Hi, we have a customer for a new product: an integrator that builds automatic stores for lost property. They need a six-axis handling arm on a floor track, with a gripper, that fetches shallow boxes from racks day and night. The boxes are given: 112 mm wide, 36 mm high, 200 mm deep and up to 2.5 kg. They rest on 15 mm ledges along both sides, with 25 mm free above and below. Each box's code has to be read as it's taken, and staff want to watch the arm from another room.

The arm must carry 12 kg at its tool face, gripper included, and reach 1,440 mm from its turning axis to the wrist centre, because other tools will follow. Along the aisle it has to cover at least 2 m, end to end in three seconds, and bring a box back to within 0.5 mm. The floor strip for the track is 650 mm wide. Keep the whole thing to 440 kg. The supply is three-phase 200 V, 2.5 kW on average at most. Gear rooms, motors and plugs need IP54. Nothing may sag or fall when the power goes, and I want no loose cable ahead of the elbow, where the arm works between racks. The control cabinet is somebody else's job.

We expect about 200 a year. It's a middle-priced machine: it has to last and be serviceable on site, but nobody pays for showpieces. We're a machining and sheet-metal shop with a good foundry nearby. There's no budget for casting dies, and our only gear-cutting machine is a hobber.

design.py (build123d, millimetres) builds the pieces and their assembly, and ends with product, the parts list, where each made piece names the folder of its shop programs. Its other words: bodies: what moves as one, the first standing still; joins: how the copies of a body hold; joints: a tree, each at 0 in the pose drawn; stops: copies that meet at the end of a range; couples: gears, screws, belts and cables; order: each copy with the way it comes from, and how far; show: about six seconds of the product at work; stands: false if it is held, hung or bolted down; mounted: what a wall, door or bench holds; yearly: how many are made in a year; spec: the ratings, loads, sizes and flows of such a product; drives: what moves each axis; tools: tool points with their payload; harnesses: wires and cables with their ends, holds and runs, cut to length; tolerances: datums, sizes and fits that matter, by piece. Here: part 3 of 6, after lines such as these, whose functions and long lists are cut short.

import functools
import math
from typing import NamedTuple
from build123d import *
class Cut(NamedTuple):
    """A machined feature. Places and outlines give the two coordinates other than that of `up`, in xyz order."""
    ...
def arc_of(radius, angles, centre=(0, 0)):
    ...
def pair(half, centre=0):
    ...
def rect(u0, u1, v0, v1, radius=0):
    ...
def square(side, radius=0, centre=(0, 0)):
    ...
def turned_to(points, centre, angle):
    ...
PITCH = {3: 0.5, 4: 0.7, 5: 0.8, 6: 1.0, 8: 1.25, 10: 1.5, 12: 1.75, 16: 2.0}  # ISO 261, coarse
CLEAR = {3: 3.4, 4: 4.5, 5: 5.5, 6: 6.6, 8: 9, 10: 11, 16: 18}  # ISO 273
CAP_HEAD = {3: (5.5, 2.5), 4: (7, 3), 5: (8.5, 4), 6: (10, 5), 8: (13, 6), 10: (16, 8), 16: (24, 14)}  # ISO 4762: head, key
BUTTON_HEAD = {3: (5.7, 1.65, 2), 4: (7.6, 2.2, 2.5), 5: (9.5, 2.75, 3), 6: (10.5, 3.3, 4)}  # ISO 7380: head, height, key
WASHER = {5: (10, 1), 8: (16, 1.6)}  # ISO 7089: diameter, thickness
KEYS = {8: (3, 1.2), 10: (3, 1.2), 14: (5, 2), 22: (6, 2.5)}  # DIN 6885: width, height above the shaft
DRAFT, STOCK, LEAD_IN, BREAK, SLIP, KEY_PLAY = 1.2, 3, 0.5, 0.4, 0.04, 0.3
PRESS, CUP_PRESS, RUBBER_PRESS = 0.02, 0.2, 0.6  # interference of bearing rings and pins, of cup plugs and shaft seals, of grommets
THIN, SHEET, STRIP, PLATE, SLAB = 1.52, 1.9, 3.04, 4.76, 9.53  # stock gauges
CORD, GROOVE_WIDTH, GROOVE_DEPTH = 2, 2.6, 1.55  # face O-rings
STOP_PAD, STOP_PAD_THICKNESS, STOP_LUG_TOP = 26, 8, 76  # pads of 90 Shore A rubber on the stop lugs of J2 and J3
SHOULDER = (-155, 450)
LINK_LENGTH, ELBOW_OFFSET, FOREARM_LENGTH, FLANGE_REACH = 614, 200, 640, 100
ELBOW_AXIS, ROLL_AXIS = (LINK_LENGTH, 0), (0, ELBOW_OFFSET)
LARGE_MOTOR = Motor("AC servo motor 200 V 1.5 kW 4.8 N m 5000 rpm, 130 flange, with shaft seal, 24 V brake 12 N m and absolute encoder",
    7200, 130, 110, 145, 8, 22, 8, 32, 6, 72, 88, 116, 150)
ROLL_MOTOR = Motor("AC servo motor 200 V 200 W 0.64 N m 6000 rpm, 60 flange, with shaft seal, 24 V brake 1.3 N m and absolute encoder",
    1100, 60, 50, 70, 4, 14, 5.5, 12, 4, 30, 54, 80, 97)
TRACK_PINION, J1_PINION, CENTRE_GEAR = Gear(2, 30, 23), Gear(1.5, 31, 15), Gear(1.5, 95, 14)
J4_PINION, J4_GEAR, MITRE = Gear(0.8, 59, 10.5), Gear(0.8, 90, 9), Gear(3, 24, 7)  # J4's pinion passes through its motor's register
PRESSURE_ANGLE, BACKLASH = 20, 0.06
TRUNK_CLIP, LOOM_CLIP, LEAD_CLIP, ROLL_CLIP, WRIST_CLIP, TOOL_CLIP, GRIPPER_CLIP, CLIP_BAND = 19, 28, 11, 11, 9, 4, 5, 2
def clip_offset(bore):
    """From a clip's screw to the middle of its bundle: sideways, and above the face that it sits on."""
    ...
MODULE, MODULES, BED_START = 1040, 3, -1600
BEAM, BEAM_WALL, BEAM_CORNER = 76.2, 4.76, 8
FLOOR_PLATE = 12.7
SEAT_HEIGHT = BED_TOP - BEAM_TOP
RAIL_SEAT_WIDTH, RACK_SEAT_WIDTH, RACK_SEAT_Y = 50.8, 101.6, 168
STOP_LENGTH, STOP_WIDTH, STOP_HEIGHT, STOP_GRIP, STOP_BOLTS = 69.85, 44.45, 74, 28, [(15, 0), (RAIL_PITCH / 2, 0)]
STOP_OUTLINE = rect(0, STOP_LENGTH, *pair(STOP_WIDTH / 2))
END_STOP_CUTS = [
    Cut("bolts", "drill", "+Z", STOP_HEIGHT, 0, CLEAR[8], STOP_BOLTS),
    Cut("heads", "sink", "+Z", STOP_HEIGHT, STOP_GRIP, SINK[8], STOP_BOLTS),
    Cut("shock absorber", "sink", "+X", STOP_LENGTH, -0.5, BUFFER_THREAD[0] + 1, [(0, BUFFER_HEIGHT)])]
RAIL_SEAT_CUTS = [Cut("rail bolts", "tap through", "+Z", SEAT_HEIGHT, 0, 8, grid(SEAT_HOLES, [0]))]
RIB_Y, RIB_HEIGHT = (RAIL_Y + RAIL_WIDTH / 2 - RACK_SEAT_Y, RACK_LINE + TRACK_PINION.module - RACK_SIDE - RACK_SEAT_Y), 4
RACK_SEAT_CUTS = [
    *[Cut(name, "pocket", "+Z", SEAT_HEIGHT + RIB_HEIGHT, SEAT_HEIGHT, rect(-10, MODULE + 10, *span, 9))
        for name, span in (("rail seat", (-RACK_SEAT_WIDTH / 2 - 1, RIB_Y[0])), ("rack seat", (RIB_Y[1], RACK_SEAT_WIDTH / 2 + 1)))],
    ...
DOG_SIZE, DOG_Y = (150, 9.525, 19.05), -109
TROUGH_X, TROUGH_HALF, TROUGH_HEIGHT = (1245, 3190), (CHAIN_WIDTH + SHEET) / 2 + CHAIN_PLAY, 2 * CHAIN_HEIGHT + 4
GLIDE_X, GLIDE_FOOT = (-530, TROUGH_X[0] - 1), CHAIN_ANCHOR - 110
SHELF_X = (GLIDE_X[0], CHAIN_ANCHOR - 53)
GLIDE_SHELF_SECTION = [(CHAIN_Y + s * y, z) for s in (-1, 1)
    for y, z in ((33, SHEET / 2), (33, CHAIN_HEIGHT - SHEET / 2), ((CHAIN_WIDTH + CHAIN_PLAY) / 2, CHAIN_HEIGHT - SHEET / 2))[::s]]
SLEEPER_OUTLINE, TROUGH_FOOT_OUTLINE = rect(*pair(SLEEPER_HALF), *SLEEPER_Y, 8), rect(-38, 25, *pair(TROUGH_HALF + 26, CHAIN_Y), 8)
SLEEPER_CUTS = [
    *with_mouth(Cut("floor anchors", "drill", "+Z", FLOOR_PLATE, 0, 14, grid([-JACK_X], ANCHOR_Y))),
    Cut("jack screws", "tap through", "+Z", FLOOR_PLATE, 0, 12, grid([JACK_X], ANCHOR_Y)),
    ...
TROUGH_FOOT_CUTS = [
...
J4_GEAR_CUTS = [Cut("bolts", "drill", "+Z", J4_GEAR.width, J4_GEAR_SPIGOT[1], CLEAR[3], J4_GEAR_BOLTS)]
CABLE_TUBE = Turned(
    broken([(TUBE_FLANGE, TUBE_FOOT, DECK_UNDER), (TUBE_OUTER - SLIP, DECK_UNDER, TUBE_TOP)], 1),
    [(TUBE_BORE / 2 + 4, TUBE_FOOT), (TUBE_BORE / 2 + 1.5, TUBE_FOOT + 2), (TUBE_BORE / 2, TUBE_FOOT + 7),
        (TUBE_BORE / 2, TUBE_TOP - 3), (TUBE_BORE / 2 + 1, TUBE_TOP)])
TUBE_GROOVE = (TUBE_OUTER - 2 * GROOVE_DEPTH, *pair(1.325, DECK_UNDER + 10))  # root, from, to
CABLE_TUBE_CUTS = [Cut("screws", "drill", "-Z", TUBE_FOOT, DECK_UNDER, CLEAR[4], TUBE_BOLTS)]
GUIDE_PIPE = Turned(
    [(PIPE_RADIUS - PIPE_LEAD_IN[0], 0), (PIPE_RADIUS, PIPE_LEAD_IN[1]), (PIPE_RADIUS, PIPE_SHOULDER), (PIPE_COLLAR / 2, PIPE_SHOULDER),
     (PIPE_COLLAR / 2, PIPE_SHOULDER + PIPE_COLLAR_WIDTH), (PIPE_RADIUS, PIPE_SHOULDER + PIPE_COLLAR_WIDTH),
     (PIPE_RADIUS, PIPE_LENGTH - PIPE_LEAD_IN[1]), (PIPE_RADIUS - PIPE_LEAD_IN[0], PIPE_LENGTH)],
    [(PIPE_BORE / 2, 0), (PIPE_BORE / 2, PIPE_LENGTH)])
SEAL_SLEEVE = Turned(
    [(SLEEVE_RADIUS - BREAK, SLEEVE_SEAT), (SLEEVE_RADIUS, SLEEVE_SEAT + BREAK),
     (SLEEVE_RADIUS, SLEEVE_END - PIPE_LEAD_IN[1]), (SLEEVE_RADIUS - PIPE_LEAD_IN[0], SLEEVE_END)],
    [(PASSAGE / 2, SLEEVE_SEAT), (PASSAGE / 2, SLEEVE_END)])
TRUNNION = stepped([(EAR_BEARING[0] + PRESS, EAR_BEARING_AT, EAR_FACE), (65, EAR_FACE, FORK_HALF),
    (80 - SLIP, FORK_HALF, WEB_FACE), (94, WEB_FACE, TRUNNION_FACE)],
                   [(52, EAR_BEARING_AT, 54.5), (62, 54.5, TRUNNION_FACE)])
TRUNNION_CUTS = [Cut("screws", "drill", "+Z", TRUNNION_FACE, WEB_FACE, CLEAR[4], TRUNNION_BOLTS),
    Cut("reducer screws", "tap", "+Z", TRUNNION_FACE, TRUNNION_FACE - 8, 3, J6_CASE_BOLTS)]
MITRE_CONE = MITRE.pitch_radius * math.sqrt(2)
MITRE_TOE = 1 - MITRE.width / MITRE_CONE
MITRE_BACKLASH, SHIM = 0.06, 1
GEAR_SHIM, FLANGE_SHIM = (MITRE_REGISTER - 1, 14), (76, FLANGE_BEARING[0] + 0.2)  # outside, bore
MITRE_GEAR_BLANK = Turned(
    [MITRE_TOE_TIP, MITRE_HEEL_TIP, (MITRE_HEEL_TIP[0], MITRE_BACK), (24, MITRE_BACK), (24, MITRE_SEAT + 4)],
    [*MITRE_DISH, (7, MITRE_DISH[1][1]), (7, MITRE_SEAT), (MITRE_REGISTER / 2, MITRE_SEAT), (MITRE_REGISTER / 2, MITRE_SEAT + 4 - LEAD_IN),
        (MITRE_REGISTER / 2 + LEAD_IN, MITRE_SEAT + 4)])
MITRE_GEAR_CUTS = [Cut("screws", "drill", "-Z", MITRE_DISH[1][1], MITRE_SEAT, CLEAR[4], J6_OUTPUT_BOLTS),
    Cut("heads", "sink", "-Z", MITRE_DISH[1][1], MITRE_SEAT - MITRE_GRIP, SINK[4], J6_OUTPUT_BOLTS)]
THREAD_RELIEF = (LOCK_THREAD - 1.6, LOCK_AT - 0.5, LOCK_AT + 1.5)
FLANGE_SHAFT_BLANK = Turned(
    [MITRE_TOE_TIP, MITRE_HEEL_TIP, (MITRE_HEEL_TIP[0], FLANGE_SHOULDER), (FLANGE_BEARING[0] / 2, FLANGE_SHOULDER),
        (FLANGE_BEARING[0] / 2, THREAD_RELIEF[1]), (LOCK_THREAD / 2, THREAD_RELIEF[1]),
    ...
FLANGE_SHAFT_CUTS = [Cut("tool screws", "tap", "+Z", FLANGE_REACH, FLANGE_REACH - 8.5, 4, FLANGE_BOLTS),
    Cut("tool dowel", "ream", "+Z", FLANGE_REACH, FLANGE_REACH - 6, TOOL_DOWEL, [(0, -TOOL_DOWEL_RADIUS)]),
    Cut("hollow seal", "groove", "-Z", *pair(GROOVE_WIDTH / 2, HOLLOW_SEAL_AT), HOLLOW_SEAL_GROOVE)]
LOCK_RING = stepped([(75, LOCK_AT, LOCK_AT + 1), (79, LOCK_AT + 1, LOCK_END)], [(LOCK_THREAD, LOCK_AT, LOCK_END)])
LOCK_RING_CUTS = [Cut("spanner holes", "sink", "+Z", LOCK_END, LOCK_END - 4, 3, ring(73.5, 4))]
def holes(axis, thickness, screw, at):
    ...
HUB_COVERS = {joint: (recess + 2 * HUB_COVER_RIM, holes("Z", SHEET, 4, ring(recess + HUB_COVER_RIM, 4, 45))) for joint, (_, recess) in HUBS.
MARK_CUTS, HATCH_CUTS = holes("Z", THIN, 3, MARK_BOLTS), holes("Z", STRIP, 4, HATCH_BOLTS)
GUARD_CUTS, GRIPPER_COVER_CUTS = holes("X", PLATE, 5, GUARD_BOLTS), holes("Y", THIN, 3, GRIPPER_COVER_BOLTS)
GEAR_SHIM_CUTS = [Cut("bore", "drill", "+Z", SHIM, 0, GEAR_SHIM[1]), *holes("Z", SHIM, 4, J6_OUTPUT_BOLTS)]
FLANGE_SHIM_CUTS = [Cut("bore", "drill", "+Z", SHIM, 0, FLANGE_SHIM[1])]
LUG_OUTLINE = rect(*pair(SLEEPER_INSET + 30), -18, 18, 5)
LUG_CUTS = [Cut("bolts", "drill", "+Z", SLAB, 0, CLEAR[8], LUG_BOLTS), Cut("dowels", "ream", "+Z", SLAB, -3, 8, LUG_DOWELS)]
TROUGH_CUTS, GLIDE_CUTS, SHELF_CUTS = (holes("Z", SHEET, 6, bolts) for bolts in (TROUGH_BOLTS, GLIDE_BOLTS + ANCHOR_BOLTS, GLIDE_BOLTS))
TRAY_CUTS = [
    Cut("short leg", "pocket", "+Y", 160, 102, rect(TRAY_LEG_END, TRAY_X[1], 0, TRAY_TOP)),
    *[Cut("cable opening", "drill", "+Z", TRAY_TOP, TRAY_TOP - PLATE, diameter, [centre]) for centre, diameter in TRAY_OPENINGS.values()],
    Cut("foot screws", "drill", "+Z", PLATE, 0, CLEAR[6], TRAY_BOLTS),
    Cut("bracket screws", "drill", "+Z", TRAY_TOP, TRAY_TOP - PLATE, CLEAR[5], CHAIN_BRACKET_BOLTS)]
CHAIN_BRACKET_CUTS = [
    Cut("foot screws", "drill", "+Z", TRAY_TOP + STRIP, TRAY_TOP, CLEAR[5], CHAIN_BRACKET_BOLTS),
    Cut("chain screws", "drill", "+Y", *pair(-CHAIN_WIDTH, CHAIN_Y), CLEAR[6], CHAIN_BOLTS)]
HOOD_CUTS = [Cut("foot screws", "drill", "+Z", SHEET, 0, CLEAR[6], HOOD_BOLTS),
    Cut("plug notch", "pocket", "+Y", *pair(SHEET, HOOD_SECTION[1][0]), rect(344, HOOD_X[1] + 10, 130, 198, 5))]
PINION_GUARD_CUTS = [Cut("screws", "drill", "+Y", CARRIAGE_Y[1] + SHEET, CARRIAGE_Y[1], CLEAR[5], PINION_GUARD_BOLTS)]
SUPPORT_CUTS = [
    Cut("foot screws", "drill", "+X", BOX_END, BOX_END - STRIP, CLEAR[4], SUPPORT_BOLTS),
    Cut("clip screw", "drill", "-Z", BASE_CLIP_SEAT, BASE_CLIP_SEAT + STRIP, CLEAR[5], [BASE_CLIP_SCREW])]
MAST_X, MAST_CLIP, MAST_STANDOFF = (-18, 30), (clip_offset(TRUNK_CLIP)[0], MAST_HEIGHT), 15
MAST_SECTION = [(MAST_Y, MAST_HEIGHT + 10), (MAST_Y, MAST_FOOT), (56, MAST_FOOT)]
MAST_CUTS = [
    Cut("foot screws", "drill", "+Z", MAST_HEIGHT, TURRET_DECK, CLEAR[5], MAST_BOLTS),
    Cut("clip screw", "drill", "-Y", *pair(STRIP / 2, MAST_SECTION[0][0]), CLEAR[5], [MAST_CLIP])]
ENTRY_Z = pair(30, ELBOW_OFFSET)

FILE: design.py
ENTRY_CUTS = [
    Cut("foot screws", "drill", "+X", COVER_END + STRIP, COVER_END, CLEAR[5], ENTRY_BOLTS),
    Cut("clip screw", "drill", "-Y", *pair(STRIP / 2, ENTRY_SECTION[1][1]), CLEAR[5], [ENTRY_CLIP])]
CAMERA_BRACKET_CUTS = [
    Cut("foot screws", "drill", "+Z", CAMERA_SEAT + SHEET, CAMERA_SEAT, CLEAR[5], CAMERA_PAD_BOLTS),
    Cut("camera screws", "drill", "+Y", *pair(-CAMERA_FOOT_HALF - SHEET), CLEAR[5], CAMERA_BOLTS)]


# ================================================================ features
SKETCH_PLANE = {"X": Plane.YZ, "Y": Plane.XZ, "Z": Plane.XY}


def spot(axis, level, u=0, v=0):
    return Vector({"X": (level, u, v), "Y": (u, level, v), "Z": (u, v, level)}[axis[-1]])


def way(up):
    return spot(up, -1 if up[0] == "-" else 1)


def facing(up, level, at=(0, 0), turn=0):
    """The place on a face whose z axis points to the side `up`."""
    return Plane(spot(up, level, *at), x_dir=spot(up, 0, 1, 0), z_dir=way(up)).location * Rot(0, 0, turn)


def rounded_path(corners, closed=True):
    """Straight lines through corners (u, v, radius), joined by tangent arcs."""
    points, stations = [Vector(c[0], c[1]) for c in corners], []
    for k, (corner, here) in enumerate(zip(corners, points)):
        radius = corner[2] if len(corner) > 2 else 0
        if not radius:
            stations.append((here, None, here))
            continue
        back, on = (points[k - 1] - here).normalized(), (points[(k + 1) % len(points)] - here).normalized()
        half = math.radians(back.get_angle(on)) / 2
        reach = radius / math.tan(half)
        stations.append((here + back * reach, here + (back + on).normalized() * (radius / math.sin(half) - radius), here + on * reach))
    edges = []
    for k, (start, middle, end) in enumerate(stations):
        if (k or closed) and (start - stations[k - 1][2]).length > 1e-6:
            edges.append(Edge.make_line(stations[k - 1][2], start))
        if middle is not None:
            edges.append(Edge.make_three_point_arc(start, middle, end))
    return Wire(edges)


def outline(size, centre=(0, 0)):
    """A sketch: a circle of that diameter, or an outline through those corners."""
    if isinstance(size, (Face, Sketch)):
        return size
    if isinstance(size, list):
        face = Face(rounded_path(turned_to(size, centre, 0)))
        return face if face.normal_at().Z > 0 else outline(size[::-1], centre)
    with BuildSketch() as sketch:
        with Locations(centre):
            Circle(size / 2)
    return sketch.face()


def inset(corners, by):
    with BuildSketch() as sketch:
        add(outline(corners))
        offset(amount=-by)
    return sketch.face()


def pad(size, axis, start, end, centre=(0, 0), draft=0, edge=0):
    """An outline extruded along an axis from one level to another, with draft and a rounded far edge."""
    with BuildPart() as feature:
        extrude(outline(size, centre), amount=abs(end - start), dir=(0, 0, 1), taper=draft)
        if edge:
            fillet(feature.faces().sort_by(Axis.Z)[-1].outer_wire().edges(), edge)
        if SKETCH_PLANE[axis[-1]].z_dir.dot(spot(axis, end - start)) < 0:
            mirror(about=Plane.XY, mode=Mode.REPLACE)
    return Pos(spot(axis, start)) * SKETCH_PLANE[axis[-1]].location * feature.part


def pillow(size, near, far, centre=(0, 0), edges=(0, 0), parting=0):
    """A cast body across Y, drafted both ways from its parting."""
    with BuildPart() as feature:
        add(pad(size, "Y", parting, near, centre, DRAFT, edges[0]))
        add(pad(size, "Y", parting, far, centre, DRAFT, edges[1]))
    return feature.part


def revolved(profile, axis="Z", centre=(0, 0)):
    """A profile of (radius, level, corner radius) turned about an axis."""
    with BuildPart() as feature:
        revolve(Plane.XZ * outline(profile), Axis.Z)
    return facing("+" + axis, 0, centre, 0 if axis == "Z" else 20) * feature.part


def stack(steps, play=0):
    """Cylinders (diameter, from, to) on the z axis, each larger all round by play."""
    with BuildPart() as feature:
        for diameter, start, end in steps:
            with Locations((0, 0, (start + end) / 2)):
                Cylinder(diameter / 2 + play, abs(end - start) + 2 * play)
    return feature.part


def sculpted(rows, fullness, wall=0):
    """A smooth body along Z through rows (z, x0, x1, y0, y1), widest at y = 0. Fullness 2 is an ellipse, 4 nearly square."""
    sections = []
    for z, x0, x1, y0, y1 in rows:
        middle, half = (x0 + x1) / 2, (x1 - x0) / 2 - wall
        with BuildLine() as section:
            for high in (y1 - wall, y0 + wall):
                lean, points = math.tan(math.radians(DRAFT)) * abs(high), []
                for c, s in arc_of(1, range(0, 181, 15)):
                    scale_to = (abs(c) ** fullness + abs(s) ** fullness) ** (-1 / fullness)
                    points.append((middle + (half - lean * s * scale_to) * c * scale_to, high * s * scale_to, z))
                ends = [Vector(-lean, sign * high, 0) * math.radians(15) for sign in (1, -1)]
                add(Edge.make_spline([Vector(p) for p in points], ends, parameters=list(range(len(points))), scale=False))
        sections.append(Face(section.wire()))
    with BuildPart() as feature:
        loft(sections)
    return feature.part


def band(corners, width):
    """The corners of an outline of even width along an open path."""
    points = [Vector(c[0], c[1]) for c in corners]
    legs = [(b - a).normalized() for a, b in zip(points, points[1:])]
    left, right = [], []
    for corner, point, before, after in zip(corners, points, [legs[0], *legs], [*legs, legs[-1]]):
        mitre = Vector(0, 0, width / 2).cross(before + after) / (1 + before.dot(after))
        radius, hand = corner[2] if len(corner) > 2 else 0, math.copysign(width / 2, before.cross(after).Z)
        left.append((point.X + mitre.X, point.Y + mitre.Y, radius and radius - hand))
        right.append((point.X - mitre.X, point.Y - mitre.Y, radius and radius + hand))
    return right + left[::-1]


def folded(section, thickness, axis, start, end):
    """Sheet bent along its middle line `section`, with an inside radius of one thickness."""
    corners = [(*p, 1.5 * thickness if 0 < k < len(section) - 1 else 0) for k, p in enumerate(section)]
    return pad(band(corners, thickness), axis, start, end)


def drill_to_ream(size):
    return round(size - (0.5 if size > 13 else 0.3), 1)


def thread_depth(cut):
    return cut.size + 4 if cut.kind == "tap port" else abs(cut.top - cut.floor)


def cutter(cut):
    """The room that a round cut takes, with its mouth on z = 0."""
    depth = abs(cut.top - cut.floor)
    if cut.kind == "channel":
        return revolved(rect(cut.size[0] / 2, cut.size[1] / 2, -depth, 0))
    r = cut.size / 2
    if cut.kind == "mouth":
        return revolved([(0, 0), (r + LEAD_IN, 0), (r - 2 * LEAD_IN, -3 * LEAD_IN), (0, -3 * LEAD_IN)])
    wall = [(r + LEAD_IN, 0), (r, -LEAD_IN), (r, -depth)] if cut.kind == "fit" else [(r, 0), (r, -depth)]
    if cut.kind == "tap":
        pitch = PITCH[cut.size]
        wall += [(r - pitch / 2, -depth), (r - pitch / 2, -depth - 2 * pitch)]
    if cut.kind == "tap port":  # a drilled passage, threaded at its mouth
        passage = r - PITCH[cut.size] / 2
        wall = [(r, 0), (r, -thread_depth(cut)), (passage, -thread_depth(cut)), (passage, -depth)]
    if cut.kind == "ream":
        wall += [(drill_to_ream(cut.size) / 2, z) for z in (-depth, -depth - 1)]
    return revolved([(0, 0), *wall, (0, wall[-1][1])])


def machine(cuts):
    """Takes the cuts out of the part that is being built."""
    drilled = []
    for cut in cuts:
        if isinstance(cut.size, list):
            add(pad(cut.size, cut.up, cut.top, cut.floor), mode=Mode.SUBTRACT)
            continue
        room = cutter(cut)
        rooms = [facing(cut.up, cut.top, at) * room for at in cut.at]
        if cut.kind in ("seat", "fit", "groove", "channel", "mouth"):
            add(rooms, mode=Mode.SUBTRACT)
        else:
            drilled += rooms
    if drilled:
        add(drilled, mode=Mode.SUBTRACT)


def rims(axis, *levels):
    """The outer edges of the part's faces at these levels. Where they meet a cast or rolled skin, they are broken by hand, with a file."""
    planes = [Plane(spot(axis, level), z_dir=spot(axis, 1)) for level in levels]
    return ShapeList(edge for face in faces().filter_by(planes[0]) if any(p.contains(face.center()) for p in planes) for edge in face.outer_wire().edges())


def rim_break(diameter, up, level, centre):
    """What the file takes off a round rim."""
    r = diameter / 2
    return facing(up, level, centre) * revolved([(r - BREAK, 0), (r + BREAK, 0), (r + BREAK, -2 * BREAK)])


def threads_of(cuts):
    return [{"male": False, "d": c.size, "pitch": PITCH[c.size], "from": list(spot(c.up, c.top, *at)),
        "to": list(spot(c.up, c.top, *at) - way(c.up) * thread_depth(c))} for c in cuts if c.kind.startswith("tap") for at in c.at]


def half_tooth(module, teeth, radius):
    """Half the angle, in radians, that an involute tooth spans at a radius."""
    pressure = math.radians(PRESSURE_ANGLE)
    roll = math.acos(min(1, module * teeth / 2 * math.cos(pressure) / radius))
    return (math.pi / 2 - BACKLASH / module) / teeth + (math.tan(pressure) - pressure) - (math.tan(roll) - roll)


def toothed(gear):
    """A sketch of involute teeth, one of them pointing along +x."""
    radii = (gear.root_radius, gear.pitch_radius, gear.tip_radius)
    flank = [arc_of(r, [math.degrees(half_tooth(gear.module, gear.teeth, r))])[0] for r in radii]
    tooth = [(x, -y) for x, y in flank] + flank[::-1]
    edges = []
    for k in range(gear.teeth):
        p, following = (turned_to(tooth, (0, 0), n * 360 / gear.teeth) for n in (k, k + 1))
        edges += [Edge.make_three_point_arc(*p[:3]), Edge.make_line(p[2], p[3]), Edge.make_three_point_arc(*p[3:]), Edge.make_line(p[5], following[0])]
    return Face(Wire(edges))


def key_of(shaft, start, end, play=0):
    """A parallel key along +x of a shaft, or with play its keyway."""
    width, height = KEYS[shaft]
    return pad(rect(0, shaft / 2 + height + play, *pair(width / 2)), "Z", start, end)


# ================================================================ castings
@functools.cache
def base_outside():
    lean, inner = math.tan(math.radians(DRAFT)), DRUM_RADIUS - BASE_WALL
    with BuildPart() as casting:
        add(pad(square(FOOT_SIDE, 18), "Z", -STOCK, FOOT_HEIGHT + 2, draft=DRAFT, edge=3))
        add(pad(2 * DRUM_RADIUS + 2, "Z", -STOCK, BAND_HEIGHT, draft=DRAFT, edge=1.5))
        add(pad(2 * DRUM_RADIUS - 8, "Z", BAND_HEIGHT, BASE_TOP + STOCK, draft=DRAFT))
        add(pad(rect(60, BOX_END + 6, *pair(BOX_HALF), 10), "Z", -STOCK, BASE_TOP + STOCK, draft=DRAFT))
        add(pad(rect(BOX_RIM, BOX_END + 2, *pair(BOX_HALF - 5), 6), "Z", BASE_TOP, BOX_RIM_TOP, draft=DRAFT, edge=3))
        add(pad(rect(100, 166, *pair(BOX_HALF + 10), 10), "Z", -STOCK, BAND_HEIGHT - 8, draft=DRAFT, edge=5))
        add(pad(rect(140, BOX_END + 6, 60, BATTERY_FACE + 5, 6), "Z", -STOCK, BASE_TOP - 10, draft=DRAFT))
        # the cup that the reducer turns in, and the rib round its grease outlet
        add(pad(2 * (inner - BASE_TOP * lean), "Z", BASE_TOP + STOCK, CUP_FLOOR, draft=2, edge=8), mode=Mode.SUBTRACT)
        add(pad(168, "Z", DECK_UNDER, DECK_SEAT + STOCK, draft=5))
        add(pad(rect(-inner, -70, -15, 15), "Z", DECK_UNDER, DECK_SEAT + STOCK, draft=5))
    return casting.part


@functools.cache
def base_core():
    """The cable room, open to the carriage and to the panel"""
    with BuildPart() as core:
        add(pad(2 * (DRUM_RADIUS - BASE_WALL), "Z", -STOCK, DECK_UNDER - STOCK, draft=2, edge=8))
        add(pad(rect(100, 200, *pair(BOX_HALF - 16), 12), "Z", -STOCK, DECK_UNDER - 10, draft=2, edge=6))
        add(pad(rect(DRUM_RADIUS - 2, BOX_END - 11, *pair(BOX_HALF - BASE_WALL), 16), "Z", -STOCK, BOX_ROOF, draft=1.5, edge=6))
        add(pad(PANEL_WINDOW, "X", BOX_END - 25, BOX_END + 10))
    return core.part

def make_base():
    with BuildPart() as base:
        add(base_outside())
        add(base_core(), mode=Mode.SUBTRACT)
        machine(BASE_JIG + BASE_CUTS + PANEL_JIG)
        chamfer(rims("Y", BATTERY_FACE).sort_by(Axis.Z)[-1], BREAK)
        chamfer(rims("Z", BASE_TOP, J1_MARK_LEDGE).filter_by(Axis.X).sort_by(SortBy.LENGTH)[-3:], BREAK)
    return base.part


@functools.cache
def turret_cheek():
    with BuildPart() as cheek:
        add(pillow(CHEEK_OUTLINE, CHEEK_NEAR - STOCK, CHEEK_FAR, edges=(2.5, 2.5)))
        add(pillow(J2_BOSS, -2, J2_SEAT + STOCK, SHOULDER))
        add(pad(J2_LUG, "Y", 0, STOP_LUG_TOP, draft=DRAFT))
        add(pad(BUFFER_PAD, "Y", CHEEK_FAR - 4, J2_SEAT + STOCK, draft=DRAFT))
    return cheek.part


def buffer_post():
    return pad(J2_BUFFER_POST, "Y", J2_BUFFER_AT[1] - 27, PLATE_PAD_FACE - 1, draft=DRAFT, edge=2)


@functools.cache
def turret_outside():
    with BuildPart() as outside:
        add(sculpted(BOWL_ROWS, 2))
        add(pillow(SKIRT_OUTLINE, -180, 180), mode=Mode.INTERSECT)
        add([pad([(side * y, z, r) for y, z, r in SKIRT_RIM], "X", -270, -190) for side in (-1, 1)], mode=Mode.SUBTRACT)
        add(pad(rect(-300, 0, TURRET_RIM - 8, 520), "Y", 180, J2_SEAT - 2, draft=DRAFT), mode=Mode.SUBTRACT)  # room for the link's swing
        add(pad(rect(*pair(BAY_HALF + 4), BAY_UNDER, TURRET_RIM + 1, 9), "Y", 0, BAY_FACE, draft=DRAFT, edge=4))
        add(pad(RIM_LUG, "Y", 0, BAY_FACE, draft=DRAFT))
        add(pad(PLATE_PAD, "Y", 125, PLATE_PAD_FACE, draft=DRAFT, edge=2))
        add(pad(SIDE_PAD, "Y", -60, SIDE_PAD_FACE, draft=DRAFT, edge=5))
        add(pad(POST_OUTLINE, "Y", 0, POST_FACE, draft=DRAFT, edge=2.5))
        add(pad(TAIL_OUTLINE, "Y", 0, -TAIL_HALF, draft=DRAFT, edge=6))
        add(pad(TAIL_BOSS, "Y", 0, 2 - TAIL_HALF, draft=DRAFT, edge=3))
        add(pad(TAIL_STEP, "Y", 0, TAIL_HALF, draft=DRAFT, edge=6))
        add(buffer_post())
        add(pillow(J1_LUG, -J1_LUG_HALF, J1_LUG_HALF, edges=(2, 2)))
        add(turret_cheek())
        with BuildPart():
            add(stack([(HUB_DIAMETER, CASE_SEAT - 6, TURRET_FLOOR)]))
            add(pillow(rect(-130, 130, CASE_SEAT - 5, 200), -130, 130), mode=Mode.INTERSECT)
    return outside.part


@functools.cache
def turret_rooms():
    """The open tub and the reducer's room, each running out past the casting."""
    with BuildPart() as tub:
        add(sculpted(BOWL_ROWS, 2, TURRET_WALL))
        add(pillow(rect(-270, 180, TURRET_FLOOR, 484), -180, 180), mode=Mode.INTERSECT)
        add(pad(rect(*pair(BAY_HALF - 4), BAY_UNDER + TURRET_WALL, 335, 12), "Y", 0, BAY_FACE + TURRET_WALL, draft=DRAFT, edge=4))
        add(pad(rect(60, 133, TURRET_RIM + 2, 332, 6), "Y", 0, -100, draft=DRAFT))
        add(pad(RIM_LUG, "Y", BAY_FACE, 2 * RIM_LUG_AT[1] - BAY_FACE, draft=DRAFT), mode=Mode.SUBTRACT)
    with BuildPart() as under:
        add(revolved([(0, 110), (92, 125), (92, CASE_SEAT + 20, 4), (72, CASE_SEAT + 20, 4), (72, BEARING_LEVEL - STOCK, 4), (0, BEARING_LEVEL - STOCK)]))
    return tub.part, under.part


@functools.cache
def turret_cores():
    tub, under = turret_rooms()
    top = TURRET_DECK + STOCK
    with BuildPart() as core:
        add(tub)
        add(revolved([(0, 170), (HUB_DIAMETER / 2, 170), (HUB_DIAMETER / 2, 190, 6), (88, 194, 6), (86, top, 6), (0, top)]), mode=Mode.SUBTRACT)
        add(pad(rect(-80, 80, BAY_FACE, J1_MOTOR_AT[1] + 62), "Z", top - 25, top), mode=Mode.SUBTRACT)
        add(pad(rect(-38, 38, BAY_FACE, -40), "Z", 170, top - 20), mode=Mode.SUBTRACT)
        add(turret_cheek(), mode=Mode.SUBTRACT)
        add(buffer_post(), mode=Mode.SUBTRACT)
    return core.part, under


def turret_casting():
    with BuildPart() as casting:
        add(turret_outside())
        for core in turret_cores():
            add(core, mode=Mode.SUBTRACT)
    return casting.part


def make_turret():
    with BuildPart() as turret:
        add(turret_casting())
        machine(TURRET_JIG + TURRET_CUTS + TURRET_PORTS)
        chamfer(rims("Y", J2_SEAT).sort_by(SortBy.LENGTH)[-1], BREAK)
        chamfer(rims("Z", J2_BUFFER_SEAT, RIM_LUG_TOP) + rims("Y", STOP_LUG_TOP), BREAK)
        chamfer(rims("Z", TAIL_TOP).filter_by_position(Axis.Y, *pair(TAIL_HALF)), BREAK)
    return turret.part


@functools.cache
def link_outside():
    with BuildPart() as outside:
        add(pillow(LINK_OUTLINE, LINK_NEAR, LINK_FAR, edges=LINK_EDGES, parting=LINK_PARTING))
        add(pillow(J3_STOP_LUG, LINK_NEAR + 0.5, LINK_PARTING + 8, edges=(0, 3), parting=LINK_PARTING))
        for centre, lean, corners, face in LINK_BLOCKS:
            add(pad(turned_to(corners, centre, lean), "Y", LINK_NEAR + 1, face - 2, draft=2))
        for centre, diameter in HUBS.values():
            add(pad(diameter, "Y", LINK_FAR, LINK_WEB + STOCK, centre, draft=1.5), mode=Mode.SUBTRACT)
    return outside.part


@functools.cache
def link_core():
    with BuildPart() as core:
        add(pillow(LINK_ROOM, LINK_NEAR + LINK_WALL, LINK_FAR - LINK_WALL, edges=(3, 8), parting=LINK_PARTING))
        for at in CORE_HOLES:
            add(pad(CORE_HOLE + 14, "Y", LINK_NEAR, LINK_NEAR + PLUG_DEPTH + 4, at, draft=5), mode=Mode.SUBTRACT)
            add(pad(CORE_HOLE + 14, "Y", LINK_FAR, LINK_FAR - PLUG_DEPTH - 4, at, draft=5), mode=Mode.SUBTRACT)
            add(pillow(CORE_HOLE - 5, LINK_NEAR - 30, LINK_FAR + 30, at, parting=LINK_PARTING))
    return core.part


def make_link():
    with BuildPart() as link:
        add(link_outside())
        add(link_core(), mode=Mode.SUBTRACT)
        machine(LINK_JIG + LINK_CUTS + LINK_PORTS)
        chamfer(rims("Y", *(face for _, _, _, face in LINK_BLOCKS)), BREAK)
    return link.part


def barrel(profile, centre, ends):
    """A cast body of revolution along X, its two ends drafted from the parting."""
    with BuildPart() as feature:
        add(revolved(profile, "X", centre))
        add(pillow(rect(*ends, *pair(100, centre[1])), -100, 100), mode=Mode.INTERSECT)
    return feature.part


@functools.cache
def elbow_outside():
    front, rear, chin = ROLL_FRONT - 4, ROLL_REAR + 4, J4_MOTOR_AT[1] - CHIN_HALF
    with BuildPart() as outside:
        add(revolved(rect(0, ROLL_RADIUS, front - 30, rear + 30), "X", ROLL_AXIS))
        add(sculpted(NECK_ROWS, 4))
        fillet([e for e in outside.edges() if abs(math.dist(tuple(e @ 0.5)[1:], ROLL_AXIS) - ROLL_RADIUS) < 0.05
            and front < (e @ 0.5).X < rear and (e @ 0.5).Z < NECK_ROWS[-1][0]], NECK_BLEND)
        add(pillow([(front, 0), (0, 0), (0, chin + 5), (rear, chin + 5, 4), (rear, 300), (front, 300)], -100, 100), mode=Mode.INTERSECT)
        add([pad(J4_MARK_LUG, "Y", 8 - ROLL_RADIUS, J4_MARK_FACE, (ROLL_FRONT, z), draft=3) for z in J4_MARK_LEVELS])
        add(pillow(rect(ROLL_REAR - 24, ROLL_REAR + STOCK, chin - 6, 146, 4), -CHIN_HALF - 0.5, CHIN_HALF + 0.5, edges=(2, 2)))  # the window's frame
        add(pillow(ELBOW_HUB, J3_MOTOR_FACE - 4, J3_SEAT + STOCK, edges=(6, 6)))
        add(pad(HATCH + 3, "Y", 0, HATCH_FACE - 2, HATCH_AT, DRAFT))
        add(pillow(rect(*CAMERA_PAD, ELBOW_OFFSET + 60, CAMERA_SEAT + STOCK, 4), -23, 23, edges=(3, 3)))
        add(pad(104, "Y", J3_SEAT + STOCK, 1, draft=1.5, edge=4), mode=Mode.SUBTRACT)
        add(pad(104, "Y", J3_MOTOR_FACE - 4, J3_MOTOR_FACE + 4, draft=3, edge=2), mode=Mode.SUBTRACT)
        add([pad([(20, 100 * s), (100, 20 * s), (100, 100 * s)], "Y", J3_SEAT + STOCK, HUB_CORNER_FACE, draft=2) for s in (-1, 1)], mode=Mode.SUBTRACT)
    return outside.part


@functools.cache
def elbow_core():
    front, rear = ROLL_FRONT - 40, ROLL_REAR + 40
    bore = [(0, front - 1), (69, front - 1), (69, ROLL_FRONT + 11, 3), (54, ROLL_FRONT + 11), (54, J4_SEAT - STOCK, 3), (38, J4_SEAT - STOCK),
        (38, BULKHEAD + STOCK), (56, BULKHEAD + STOCK), (56.5, BULKHEAD - 2), (ROLL_ROOM, BULKHEAD - 2, 4), (ROLL_ROOM, rear + 1), (0, rear + 1)]
    with BuildPart() as core:
        add(barrel(bore, ROLL_AXIS, (front, rear)))
        add(pillow(NECK_ROOM, -NECK_ROOM_HALF, NECK_ROOM_HALF, edges=(3, 3)))
        add(pad(rect(*pair(J4_CASE_LOBE + 3), J4_MOTOR_AT[1] - J4_CASE_LOBE - 3, ELBOW_OFFSET + 10, J4_CASE_LOBE), "X", BULKHEAD, J4_SEAT - 2.5, edge=2))
        add([pad(rib, "X", BULKHEAD - 4, BULKHEAD + 2, ROLL_AXIS) for rib in (rect(-7, 7, 54, 72), rect(54, 72, -7, 7))], mode=Mode.SUBTRACT)  # round the grease ports
        add(pillow(HUB_ROOM, -12, 16, edges=(3, 3)))
        add(pillow(HATCH_OPENING, HATCH_FACE - 25, 8, HATCH_AT, (0, 3)))
    return core.part


def make_elbow_housing():
    with BuildPart() as housing:
        add(elbow_outside())
        add(elbow_core(), mode=Mode.SUBTRACT)
        machine(ELBOW_CUTS + ELBOW_PORTS)
        chamfer(rims("Y", J3_SEAT) + rims("Y", HUB_CORNER_FACE).filter_by(Axis.Z) + rims("Z", CAMERA_SEAT), BREAK)
        chamfer(rims("X", ROLL_FRONT).sort_by(SortBy.LENGTH)[-2:], BREAK)
        above_chin = pad(rect(*pair(100), J4_MOTOR_AT[1], 300), "X", ROLL_REAR + 1, ROLL_REAR - 2)
        add([rim_break(2 * ROLL_RADIUS, "+X", ROLL_REAR, ROLL_AXIS) & above_chin, rim_break(HATCH + 1, "-Y", HATCH_FACE, HATCH_AT)], mode=Mode.SUBTRACT)
    return housing.part


@functools.cache
def drum_cover_outside():
    joint, rim, end = ROLL_REAR - STOCK, COVER_END - COVER_STEP, COVER_END + 2
    with BuildPart() as outside:
        add(revolved([(0, joint), (ROLL_RADIUS, joint), (ROLL_RADIUS - 1, rim, 10), (COVER_BOSS + 1, rim, 1.5), (COVER_BOSS, end), (0, end)], "X", ROLL_AXIS))
        add(pad(round_the_motor(CHIN_HALF, 10), "X", joint, CHIN_FACE, draft=2, edge=4))
    return outside.part


def drum_cover_core():
    joint, end, floor = ROLL_REAR - STOCK, COVER_END + 2, COVER_END - 8
    dish = [(35, floor, 3), (COVER_BOSS - 3, floor, 3), (COVER_BOSS + 1, floor - COVER_STEP, 3), (65, floor - COVER_STEP, 2)]
    return revolved([(0, end), (23, end), (23, COVER_HUB_END), (33, COVER_HUB_END, 2), *dish, (66, joint), (0, joint)], "X", ROLL_AXIS)


def make_drum_cover():
    with BuildPart() as cover:
        add(drum_cover_outside())
        add(drum_cover_core(), mode=Mode.SUBTRACT)
        machine(DRUM_COVER_CUTS)
    return cover.part


@functools.cache
def forearm_cone():
    return barrel(FOREARM_CONE, (0, 0), (300, FOREARM_END + 5.5))


@functools.cache
def forearm_outside():
    with BuildPart() as outside:
        add(pillow(FOREARM_OUTLINE, -CHEEK_FACE - 2, CHEEK_FACE + 2))
        add(forearm_cone())
    return outside.part


@functools.cache
def forearm_rooms():
    """The gap between the cheeks and the passage, each running out past the casting."""
    front = MOTOR_BOX[0] - 6
    gap = pillow([(-85, -95, 8), (356, -95, 8), (356, MOTOR_BOX_Z[0] - 5, 6), (front, MOTOR_BOX_Z[0] - 5, 8), (front, 105, 8), (-85, 105, 8)],
        -FORK_HALF, FORK_HALF, edges=(4, 4))
    cast, seat, step = PASSAGE / 2 + 0.4, PASSAGE / 2 - 2, FOREARM_END - 11
    passage = barrel([(0, 309), (cast, 309), (cast, step), (seat, step + 2), (seat, 411), (0, 411)], (0, 0), (310.5, 410))
    return gap, passage


@functools.cache
def belt_room():
    rim = rounded_path(FOREARM_OUTLINE)
    with BuildSketch() as room:
        add(inset(FOREARM_OUTLINE, CHEEK_WALL))
        add(outline(rect(-70, 10, -70, 70)), mode=Mode.SUBTRACT)
        Circle(45)
        for at in CHEEK_BOLTS[2:]:
            toward = rim.closest_points(Vertex(*at, 0))[0]
            SlotCenterPoint(toward, at, 11, mode=Mode.SUBTRACT)
    return room.faces().sort_by(SortBy.AREA)[-1]


@functools.cache
def forearm_core():
    gap, passage = forearm_rooms()
    with BuildPart() as core:
        add(gap)
        add(forearm_cone(), mode=Mode.SUBTRACT)
        add(passage)
        add(pad(rect(MOTOR_BOX[0], J5_MOTOR_AT[0] + 24, *MOTOR_BOX_Z, 3), "Y", -FORK_HALF, FORK_HALF))
        add(pad(rect(J5_MOTOR_AT[0], MOTOR_BOX[1], MOTOR_BOX_Z[0] + 2, MOTOR_BOX_Z[1], 3), "Y", -FORK_HALF, FORK_HALF))  # a thicker floor over the passage
        for x0, x1, side in ((MOTOR_BOX[0], 232, 1), (238, MOTOR_BOX[1], 1), (J5_MOTOR_AT[0] - 24, MOTOR_BOX[1], -1)):
            add(pad(rect(x0, x1, *MOTOR_BOX_Z, 3), "Y", side * FORK_HALF, side * (WEB_FACE + 2)))
        for side in (-1, 1):
            add(pad(belt_room(), "Y", side * (WEB_FACE + 2), side * (CHEEK_FACE + 2)))
            add(pad(66, "Y", side * (FORK_HALF - 1), side * (WEB_FACE + 3)))
            add(pad([(62, -26, 8), (164, -16, 8), (164, 52, 8), (62, 34, 8)], "Y", side * (WEB_FACE + 2), side * (FORK_HALF + 5), edge=3))
    return core.part


def make_forearm():
    with BuildPart() as forearm:
        add(forearm_outside())
        add(forearm_core(), mode=Mode.SUBTRACT)
        machine(FOREARM_JIG + FOREARM_CUTS + FOREARM_PORTS)
    return forearm.part


@functools.cache
def cheek_cover_outside(side):
    return pad(inset(FOREARM_OUTLINE, COVER_INSET), "Y", side * (CHEEK_FACE - 2), side * COVER_FACE, draft=COVER_DRAFT, edge=6)


def cheek_cover_core(side):
    joint, floor = side * (CHEEK_FACE - 2), side * (COVER_FACE - COVER_WALL)
    with BuildPart() as core:
        add(pad(COVER_DISH, "Y", joint, floor, draft=2, edge=2))
        add(pad(13, "Y", floor + side, joint, CHEEK_BOLTS[4], draft=2), mode=Mode.SUBTRACT)
    return core.part


def make_near_cheek_cover():
    with BuildPart() as cover:
        add(cheek_cover_outside(-1))
        add(cheek_cover_core(-1), mode=Mode.SUBTRACT)
        machine(cover_cuts(-1))
        chamfer(cover.faces().sort_by(Axis.Y)[-1].outer_wire().edges(), LEAD_IN)
    return cover.part


def make_far_cheek_cover():
    with BuildPart() as cover:
        add(make_near_cheek_cover())
        mirror(about=Plane.XZ, mode=Mode.REPLACE)
    return cover.part


@functools.cache
def wrist_outside():
    face, back, half = WRIST_FACE - STOCK, -PASSAGE / 2, EAR_FACE + 5
    floor, mouth = SLOT_FLOOR + SLOT_STOCK, PASSAGE / 2 - SLOT_STOCK
    with BuildPart() as casting:
        add(pad([(face, -EAR_RADIUS - 2), (EAR_RADIUS, 1 - EAR_RADIUS, 46), (EAR_RADIUS, EAR_RADIUS - 1, 46), (face, EAR_RADIUS + 2)], "Y", -half, half))
        add(pad(rect(-half + 0.5, half - 0.5, -70, 70), "X", face, 60, draft=DRAFT), mode=Mode.INTERSECT)
        add(pad([(math.copysign(half, y), z, r) for y, z, r in WRIST_OUTLINE], "X", face, back - 1, draft=DRAFT, edge=8))
        add(pad([(floor, 1.6 - mouth, 3), (60, -mouth - 0.4), (60, mouth + 0.4), (floor, mouth - 1.6, 3)], "Z", -70, 70), mode=Mode.SUBTRACT)
    return casting.part


def wrist_core():
    return pad(GEAR_ROOM - 4, "X", WRIST_FACE - STOCK, -GEAR_FLOOR - 4, draft=2, edge=4)


def make_wrist_housing():
    with BuildPart() as housing:
        add(wrist_outside())
        add(wrist_core(), mode=Mode.SUBTRACT)
        machine(WRIST_CUTS + WRIST_PORTS)
    return housing.part


# ================================================================ cut, bent and milled pieces
def plate(size, axis, start, end, cuts=()):
    with BuildPart() as piece:
        add(pad(size, axis, start, end))
        machine(cuts)
    return piece.part


def bracket(section, thickness, axis, ends, cuts):
    with BuildPart() as piece:
        add(folded(section, thickness, axis, *ends))
        machine(cuts)
    return piece.part


def make_sleeper():
    with BuildPart() as sleeper:
        add(pad(SLEEPER_OUTLINE, "Z", 0, FLOOR_PLATE))
        chamfer(sleeper.edges().filter_by(Plane.XY), BREAK)
        machine(SLEEPER_CUTS)
    return sleeper.part


def make_trough_foot():
    return plate(TROUGH_FOOT_OUTLINE, "Z", 0, FLOOR_PLATE, TROUGH_FOOT_CUTS)


def make_joining_lug():
    return plate(LUG_OUTLINE, "Z", 0, SLAB, LUG_CUTS)


def make_bed_beam():
    with BuildPart() as beam:
        with BuildSketch(Plane.YZ):
            RectangleRounded(BEAM, BEAM, BEAM_CORNER)
            offset(amount=-BEAM_WALL, mode=Mode.SUBTRACT)
        extrude(amount=MODULE)
        chamfer(beam.edges().filter_by(Plane.YZ), BREAK)  # the sawn ends are deburred by hand
    return beam.part


def seat_bar(width, height, cuts):
    with BuildPart() as bar:
        add(pad(rect(0, MODULE, *pair(width / 2)), "Z", 0, height))
        machine(cuts)
        chamfer(rims("X", 0, MODULE), BREAK)
    return bar.part


def make_rail_seat():
    return seat_bar(RAIL_SEAT_WIDTH, SEAT_HEIGHT, RAIL_SEAT_CUTS)


def make_rack_seat():
    return seat_bar(RACK_SEAT_WIDTH, SEAT_HEIGHT + RIB_HEIGHT, RACK_SEAT_CUTS)


def make_overtravel_dog():
    with BuildPart() as dog:
        Box(*DOG_SIZE)
    return dog.part


def make_end_stop():
    return plate(STOP_OUTLINE, "Z", 0, STOP_HEIGHT, END_STOP_CUTS)


def trough(ends, cuts):
    with BuildPart() as piece:
        add(folded(TROUGH_SECTION, SHEET, "X", *ends))
        chamfer(piece.edges().filter_by(Axis.X).group_by(Axis.Z)[-1] + piece.edges().filter_by(Plane.YZ), BREAK)  # the ends are deburred by hand
        machine(cuts)
    return piece.part


def make_chain_trough():
    return trough(TROUGH_X, TROUGH_CUTS)


def make_glide_trough():
    return trough(GLIDE_X, GLIDE_CUTS)


def make_glide_shelf():
    return bracket(GLIDE_SHELF_SECTION, SHEET, "X", SHELF_X, SHELF_CUTS)


def make_carriage_plate():
    with BuildPart() as carriage:
        add(pad(CARRIAGE_OUTLINE, "Z", -CARRIAGE_THICKNESS, 0))
        chamfer(carriage.edges().group_by(Axis.Z)[0], CARRIAGE_CHAMFERS[0])
        chamfer(carriage.edges().group_by(Axis.Z)[-1], CARRIAGE_CHAMFERS[1])
        machine(CARRIAGE_JIG + CARRIAGE_CUTS)
    return carriage.part


def make_cable_tray():
    return bracket(TRAY_SECTION, PLATE, "X", TRAY_X, TRAY_CUTS)


def make_chain_bracket():
    return bracket(CHAIN_BRACKET_SECTION, STRIP, "X", CHAIN_BRACKET_X, CHAIN_BRACKET_CUTS)

def make_drive_hood():
    return bracket(HOOD_SECTION, SHEET, "X", HOOD_X, HOOD_CUTS)


def make_pinion_guard():
    return bracket(PINION_GUARD_SECTION, SHEET, "X", PINION_GUARD_X, PINION_GUARD_CUTS)


def make_connector_panel():
    return plate(PANEL_OUTLINE, "X", 0, STRIP, PANEL_CUTS)


def make_harness_support():
    return bracket(SUPPORT_SECTION, STRIP, "Y", SUPPORT_Y, SUPPORT_CUTS)


def make_j1_stop_block():
    return plate(J1_STOP_OUTLINE, "Z", 0, J1_STOP_HEIGHT, J1_STOP_CUTS)


def make_j1_stop_pad():
    return plate(J1_PAD_OUTLINE, "Z", 0, J1_PAD_HEIGHT)


def make_stop_pad():
    return plate(square(STOP_PAD, 2), "Z", 0, STOP_PAD_THICKNESS)


def make_battery_cover():
    return plate(BATTERY_COVER_OUTLINE, "Y", BATTERY_GASKET, BATTERY_DEPTH, BATTERY_COVER_CUTS)


def make_battery_gasket():
    return plate(BATTERY_COVER_OUTLINE, "Y", 0, BATTERY_GASKET, BATTERY_GASKET_CUTS)


def make_lead_bracket():
    return plate(LEAD_BRACKET_OUTLINE, "Y", 0, SHEET, LEAD_BRACKET_CUTS)


def make_harness_mast():
    return bracket(MAST_SECTION, STRIP, "X", MAST_X, MAST_CUTS)


def make_loom_plate():
    return plate(LOOM_PLATE_OUTLINE, "Z", 0, SLAB, LOOM_PLATE_CUTS)


def hub_cover(joint):
    diameter, cuts = HUB_COVERS[joint]
    return plate(diameter, "Z", 0, SHEET, cuts)


def make_j2_hub_cover():
    return hub_cover("J2")


def make_j3_hub_cover():
    return hub_cover("J3")


def make_zero_mark():
    return plate(MARK_OUTLINE, "Z", 0, THIN, MARK_CUTS)


def make_j3_stop_block():
    return plate(J3_STOP_OUTLINE, "Z", 0, J3_STOP_HEIGHT, J3_STOP_CUTS)


def make_j3_stop_lug():
    return plate(J3_LUG, "Y", J3_SEAT, STOP_LUG_TOP, J3_LUG_CUTS)


def make_neck_hatch():
    return plate(HATCH, "Z", 0, STRIP, HATCH_CUTS)


def make_elbow_guard():
    return plate(GUARD_OUTLINE, "X", 0, PLATE, GUARD_CUTS)


def make_j4_gear_case():
    with BuildPart() as case:
        add(pad(J4_CASE_BODY, "X", J4_CASE_FRONT, BULKHEAD))
        add(pad(J4_CASE_OUTLINE, "X", BULKHEAD, J4_MOTOR_FACE))
        machine(J4_CASE_CUTS + J4_CASE_PORTS)
    return case.part


def make_entry_bracket():
    return bracket(ENTRY_SECTION, STRIP, "Z", ENTRY_Z, ENTRY_CUTS)


def make_camera_bracket():
    return bracket(CAMERA_BRACKET_SECTION, SHEET, "X", CAMERA_FOOT, CAMERA_BRACKET_CUTS)


def make_wrist_motor_plate():
    return plate(MOTOR_PLATE_OUTLINE, "Y", 0, STRIP, MOTOR_PLATE_CUTS)


def make_wrist_cap():
    spigot = (FLANGE_BEARING[1] - SLIP) / 2
    with BuildPart() as cap:
        add(pad(WRIST_OUTLINE, "X", WRIST_CAP_END, WRIST_CAP_BACK))
        add(revolved([(0, WRIST_CAP_BACK), (spigot, WRIST_CAP_BACK), (spigot, -LOCK_AT - LEAD_IN), (spigot - LEAD_IN, -LOCK_AT), (0, -LOCK_AT)], "X"))
        machine(WRIST_CAP_CUTS + WRIST_CAP_PORTS)
    return cap.part


def make_gripper_adapter():
    return plate(ADAPTER_OUTLINE, "X", ADAPTER_FACE, ADAPTER_BACK, ADAPTER_CUTS)


def make_gripper_frame():
    return plate(FRAME_OUTLINE, "Y", *pair(GRIPPER_HALF), FRAME_CUTS)


def make_gripper_cover():
    return plate(GRIPPER_COVER_OUTLINE, "Y", 0, THIN, GRIPPER_COVER_CUTS)


def make_blade_finger():
    return plate(TINE_OUTLINE, "Y", *pair(TINE_THICKNESS / 2), TINE_CUTS)


def make_clamp_finger():
    return plate(FINGER_OUTLINE, "Y", *pair(FINGER_THICKNESS / 2), FINGER_CUTS)


def make_blade_pad():
    return plate(BLADE_PAD_OUTLINE, "Z", 0, GRIP_PAD)


def make_finger_pad():
    return plate(FINGER_PAD_OUTLINE, "Z", 0, GRIP_PAD)


# ================================================================ turned pieces and gears
def turned(blank, cuts=()):
    with BuildPart() as piece:
        add(revolved(blank.outside + blank.bore[::-1]))
        machine(cuts)
    return piece.part


def spur_gear(blank, gear, shaft=None, cuts=()):
    with BuildPart() as piece:
        rim = gear.root_radius - 0.5
        extrude(toothed(gear), amount=gear.width)
        add(pad(2 * rim, "Z", 0, gear.width), mode=Mode.SUBTRACT)
        hub = [(min(r, rim), z) for r, z in blank.outside]
        add(turned(blank._replace(outside=hub), cuts))
        if shaft:
            add(key_of(shaft, 0, blank.bore[-1][1], KEY_PLAY), mode=Mode.SUBTRACT)
    return piece.part


def make_track_pinion():
    return spur_gear(TRACK_PINION_BLANK, TRACK_PINION, 22)


def make_j1_pinion():
    return spur_gear(J1_PINION_BLANK, J1_PINION, LARGE_MOTOR.shaft)


def make_j1_centre_gear():
    return spur_gear(CENTRE_GEAR_BLANK, CENTRE_GEAR, cuts=CENTRE_GEAR_CUTS)


def make_j4_pinion():
    return spur_gear(J4_PINION_BLANK, J4_PINION, ROLL_MOTOR.shaft)


def make_j4_gear():
    return spur_gear(J4_GEAR_BLANK, J4_GEAR, cuts=J4_GEAR_CUTS)


def make_cable_tube():
    with BuildPart() as tube:
        add(turned(CABLE_TUBE, CABLE_TUBE_CUTS))
        add(revolved(rect(TUBE_GROOVE[0] / 2, TUBE_OUTER, *TUBE_GROOVE[1:])), mode=Mode.SUBTRACT)
    return tube.part


def make_guide_pipe():
    return turned(GUIDE_PIPE)


def make_slip_ring_stub():
    return make_ring(0, SLIP_RING_STUB[0], SLIP_RING_STUB[1] + SLIP_RING[1] / 2)


def make_slip_ring_capsule():
    radius, length, bore = SLIP_RING[0] / 2, SLIP_RING[1], (SLIP_RING_STUB[0] + SLIP) / 2
    return revolved([(bore, 0), (radius, 0), (radius, length, 1), (0, length), (0, length / 2), (bore, length / 2)])


def make_seal_sleeve():
    return turned(SEAL_SLEEVE)


def make_wrist_trunnion():
    return turned(TRUNNION, TRUNNION_CUTS)


def make_lock_ring():
    return turned(LOCK_RING, LOCK_RING_CUTS)


def make_bevel_gear_shim():
    return plate(GEAR_SHIM[0], "Z", 0, SHIM, GEAR_SHIM_CUTS)


def make_flange_shim():
    return plate(FLANGE_SHIM[0], "Z", 0, SHIM, FLANGE_SHIM_CUTS)


def mitre_flank(count=9):
    """One flank of a tooth gap, a spherical involute seen on the back cone, root to tip: (half width, height above the pitch cone)."""
    pitch = math.pi / 4
    base = math.asin(math.sin(pitch) * math.cos(math.radians(PRESSURE_ANGLE)))

    def involute(cone):
        roll = math.acos(min(1, math.cos(cone) / math.cos(base)))
        return roll / math.sin(base) - math.atan(math.tan(roll) / math.sin(base))

    flank, depth = [], math.atan(1.25 * MITRE.module / MITRE_CONE)
    for cone in (pitch - depth, *(base + (pitch + depth - base) * (k / count) ** 2 for k in range(count + 1))):
        turn = math.pi / 2 / MITRE.teeth + MITRE_BACKLASH / 4 / MITRE.pitch_radius + involute(cone) - involute(pitch)
        x, y, z = math.sin(cone) * math.cos(turn), math.sin(cone) * math.sin(turn), math.cos(cone)
        flank.append((MITRE_CONE * math.sqrt(2) * y / (x + z), MITRE_CONE * (x - z) / (x + z)))
    return flank


def on_mitre(across, height, share):
    """A point of the gap that lies along +x, at a share of the cone distance."""
    return Vector((MITRE_CONE + height) / math.sqrt(2), across, (MITRE_CONE - height) / math.sqrt(2)) * share


@functools.cache
def mitre_gaps():
    sections = []
    for share in (MITRE_TOE - 0.08, 1.2):
        left, right = ([on_mitre(side * across, height, share) for across, height in mitre_flank()] for side in (1, -1))
        with BuildLine() as section:
            for flank in (left, right):
                Line(*flank[:2])
                Spline(*flank[1:])
            Line(left[-1], right[-1])
            Line(right[0], left[0])
        sections.append(Face(section.wire()))
    with BuildPart() as gap:
        loft(sections, ruled=True)
    return [Rot(0, 0, k * 360 / MITRE.teeth) * gap.part for k in range(MITRE.teeth)]


def make_j6_bevel_gear():
    with BuildPart() as gear:
        add(turned(MITRE_GEAR_BLANK, MITRE_GEAR_CUTS))
        add(mitre_gaps(), mode=Mode.SUBTRACT)
    return gear.part


def make_tool_flange():
    with BuildPart() as shaft:
        add(turned(FLANGE_SHAFT_BLANK, FLANGE_SHAFT_CUTS))
        add(revolved(rect(THREAD_RELIEF[0] / 2, LOCK_THREAD, *THREAD_RELIEF[1:])), mode=Mode.SUBTRACT)
        add(mitre_gaps(), mode=Mode.SUBTRACT)
    return shaft.part


# ================================================================ bought pieces
def hex_socket(key, top, depth):
    extrude(Pos(0, 0, top) * outline(arc_of(key / math.sqrt(3), range(0, 360, 60))), amount=depth, dir=(0, 0, -1), mode=Mode.SUBTRACT)


@functools.cache
def make_screw(standard, d, length):
    with BuildPart() as screw:
        Cylinder(d / 2, length, align=(Align.CENTER, Align.CENTER, Align.MAX))
        if standard == "ISO4762":
            head, key = CAP_HEAD[d]
            add(revolved([(0, 0), (head / 2, 0), (head / 2, 0.9 * d), (0.45 * head, d), (0, d)]))
            hex_socket(key, d, 0.55 * d)
        elif standard == "ISO7380":
            head, height, key = BUTTON_HEAD[d]
            add(revolved([(0, 0), (head / 2, 0), (head / 2, 0.2 * height), (0.4 * head, 0.65 * height), (0.24 * head, height), (0, height)]))
            hex_socket(key, height, 0.6 * height)
        else:
            hex_socket(d / 2, 0, 0.4 * length)
    return screw.part


@functools.cache
def make_ring(bore, outside, height):
    """A washer, spacer, sleeve or dowel standing on z = 0."""
    return revolved(rect(bore / 2, outside / 2, 0, height))


def make_washer_screw(d, length):
    """Its washer spreads the preload on the cast aluminium."""
    with BuildPart() as screw:
        add([make_screw("ISO4762", d, length), stack([(WASHER[d][0], -WASHER[d][1], 0)])])
    return screw.part


def make_diamond_pin(d, length, sunk):
    with BuildPart() as pin:
        add(pad(d - PRESS, "Z", sunk, length))
        add(pad([(0.4 * d, 0), (0, 0.62 * d), (-0.4 * d, 0), (0, -0.62 * d)], "Z", sunk, length), mode=Mode.INTERSECT)
        add(pad(d + PRESS, "Z", 0, sunk))
    return pin.part


@functools.cache
def make_o_ring(bore):
    with BuildPart() as seal:
        Torus((bore + CORD) / 2, CORD / 2)
    return seal.part


def make_lip_seal(bore, outside, width):
    inner, outer = bore / 2, (outside + CUP_PRESS) / 2
    return revolved([(inner + 0.5, 0), (outer, 0), (outer, width), (outer - 1.5, width), (outer - 1.5, 1.5),
        (inner + 2, 1.5), (inner + 1.5, width - 1), (inner - 0.2, width - 2)])


def race(bore, outside, width, play):
    """Where a bearing's two rings meet."""
    r, (low, high) = (bore + outside) / 4 - play, pair(width / 4 - play, width / 2)
    return [(r, 0), (r, low), (r + 1.5, low), (r + 1.5, high), (r, high), (r, width)]


def make_inner_ring(bore, outside, width):
    return revolved([(bore / 2, 0), *race(bore, outside, width, 0.03), (bore / 2, width)])


def make_outer_ring(bore, outside, width):
    return revolved([(outside / 2, 0), *race(bore, outside, width, 0), (outside / 2, width)])


def make_cup(diameter, depth):
    r, wall = diameter / 2, 1.2
    return revolved([(0, 0), (r, 0), (r, depth), (r - wall, depth), (r - wall, wall), (0, wall)])


@functools.cache
def make_clip(bore):
    """A cushioned P-clip: its screw on the z axis, its bundle along x on the -y side."""
    aside, up = clip_offset(bore)
    with BuildPart() as clip:
        with BuildSketch(Plane.YZ):
            add(outline(rect(-aside, 6, 0, CLIP_BAND)))
            with Locations((-aside, up)):
                Circle(up - 0.1)
                Circle(bore / 2, mode=Mode.SUBTRACT)
        extrude(amount=6, both=True)
        machine(holes("Z", CLIP_BAND, 5, [(0, 0)]))
    return clip.part


def groove(bore, face, into):
    add(revolved(rect(*pair(GROOVE_WIDTH / 2, (bore + CORD) / 2), *sorted((face, face + into * GROOVE_DEPTH)))), mode=Mode.SUBTRACT)
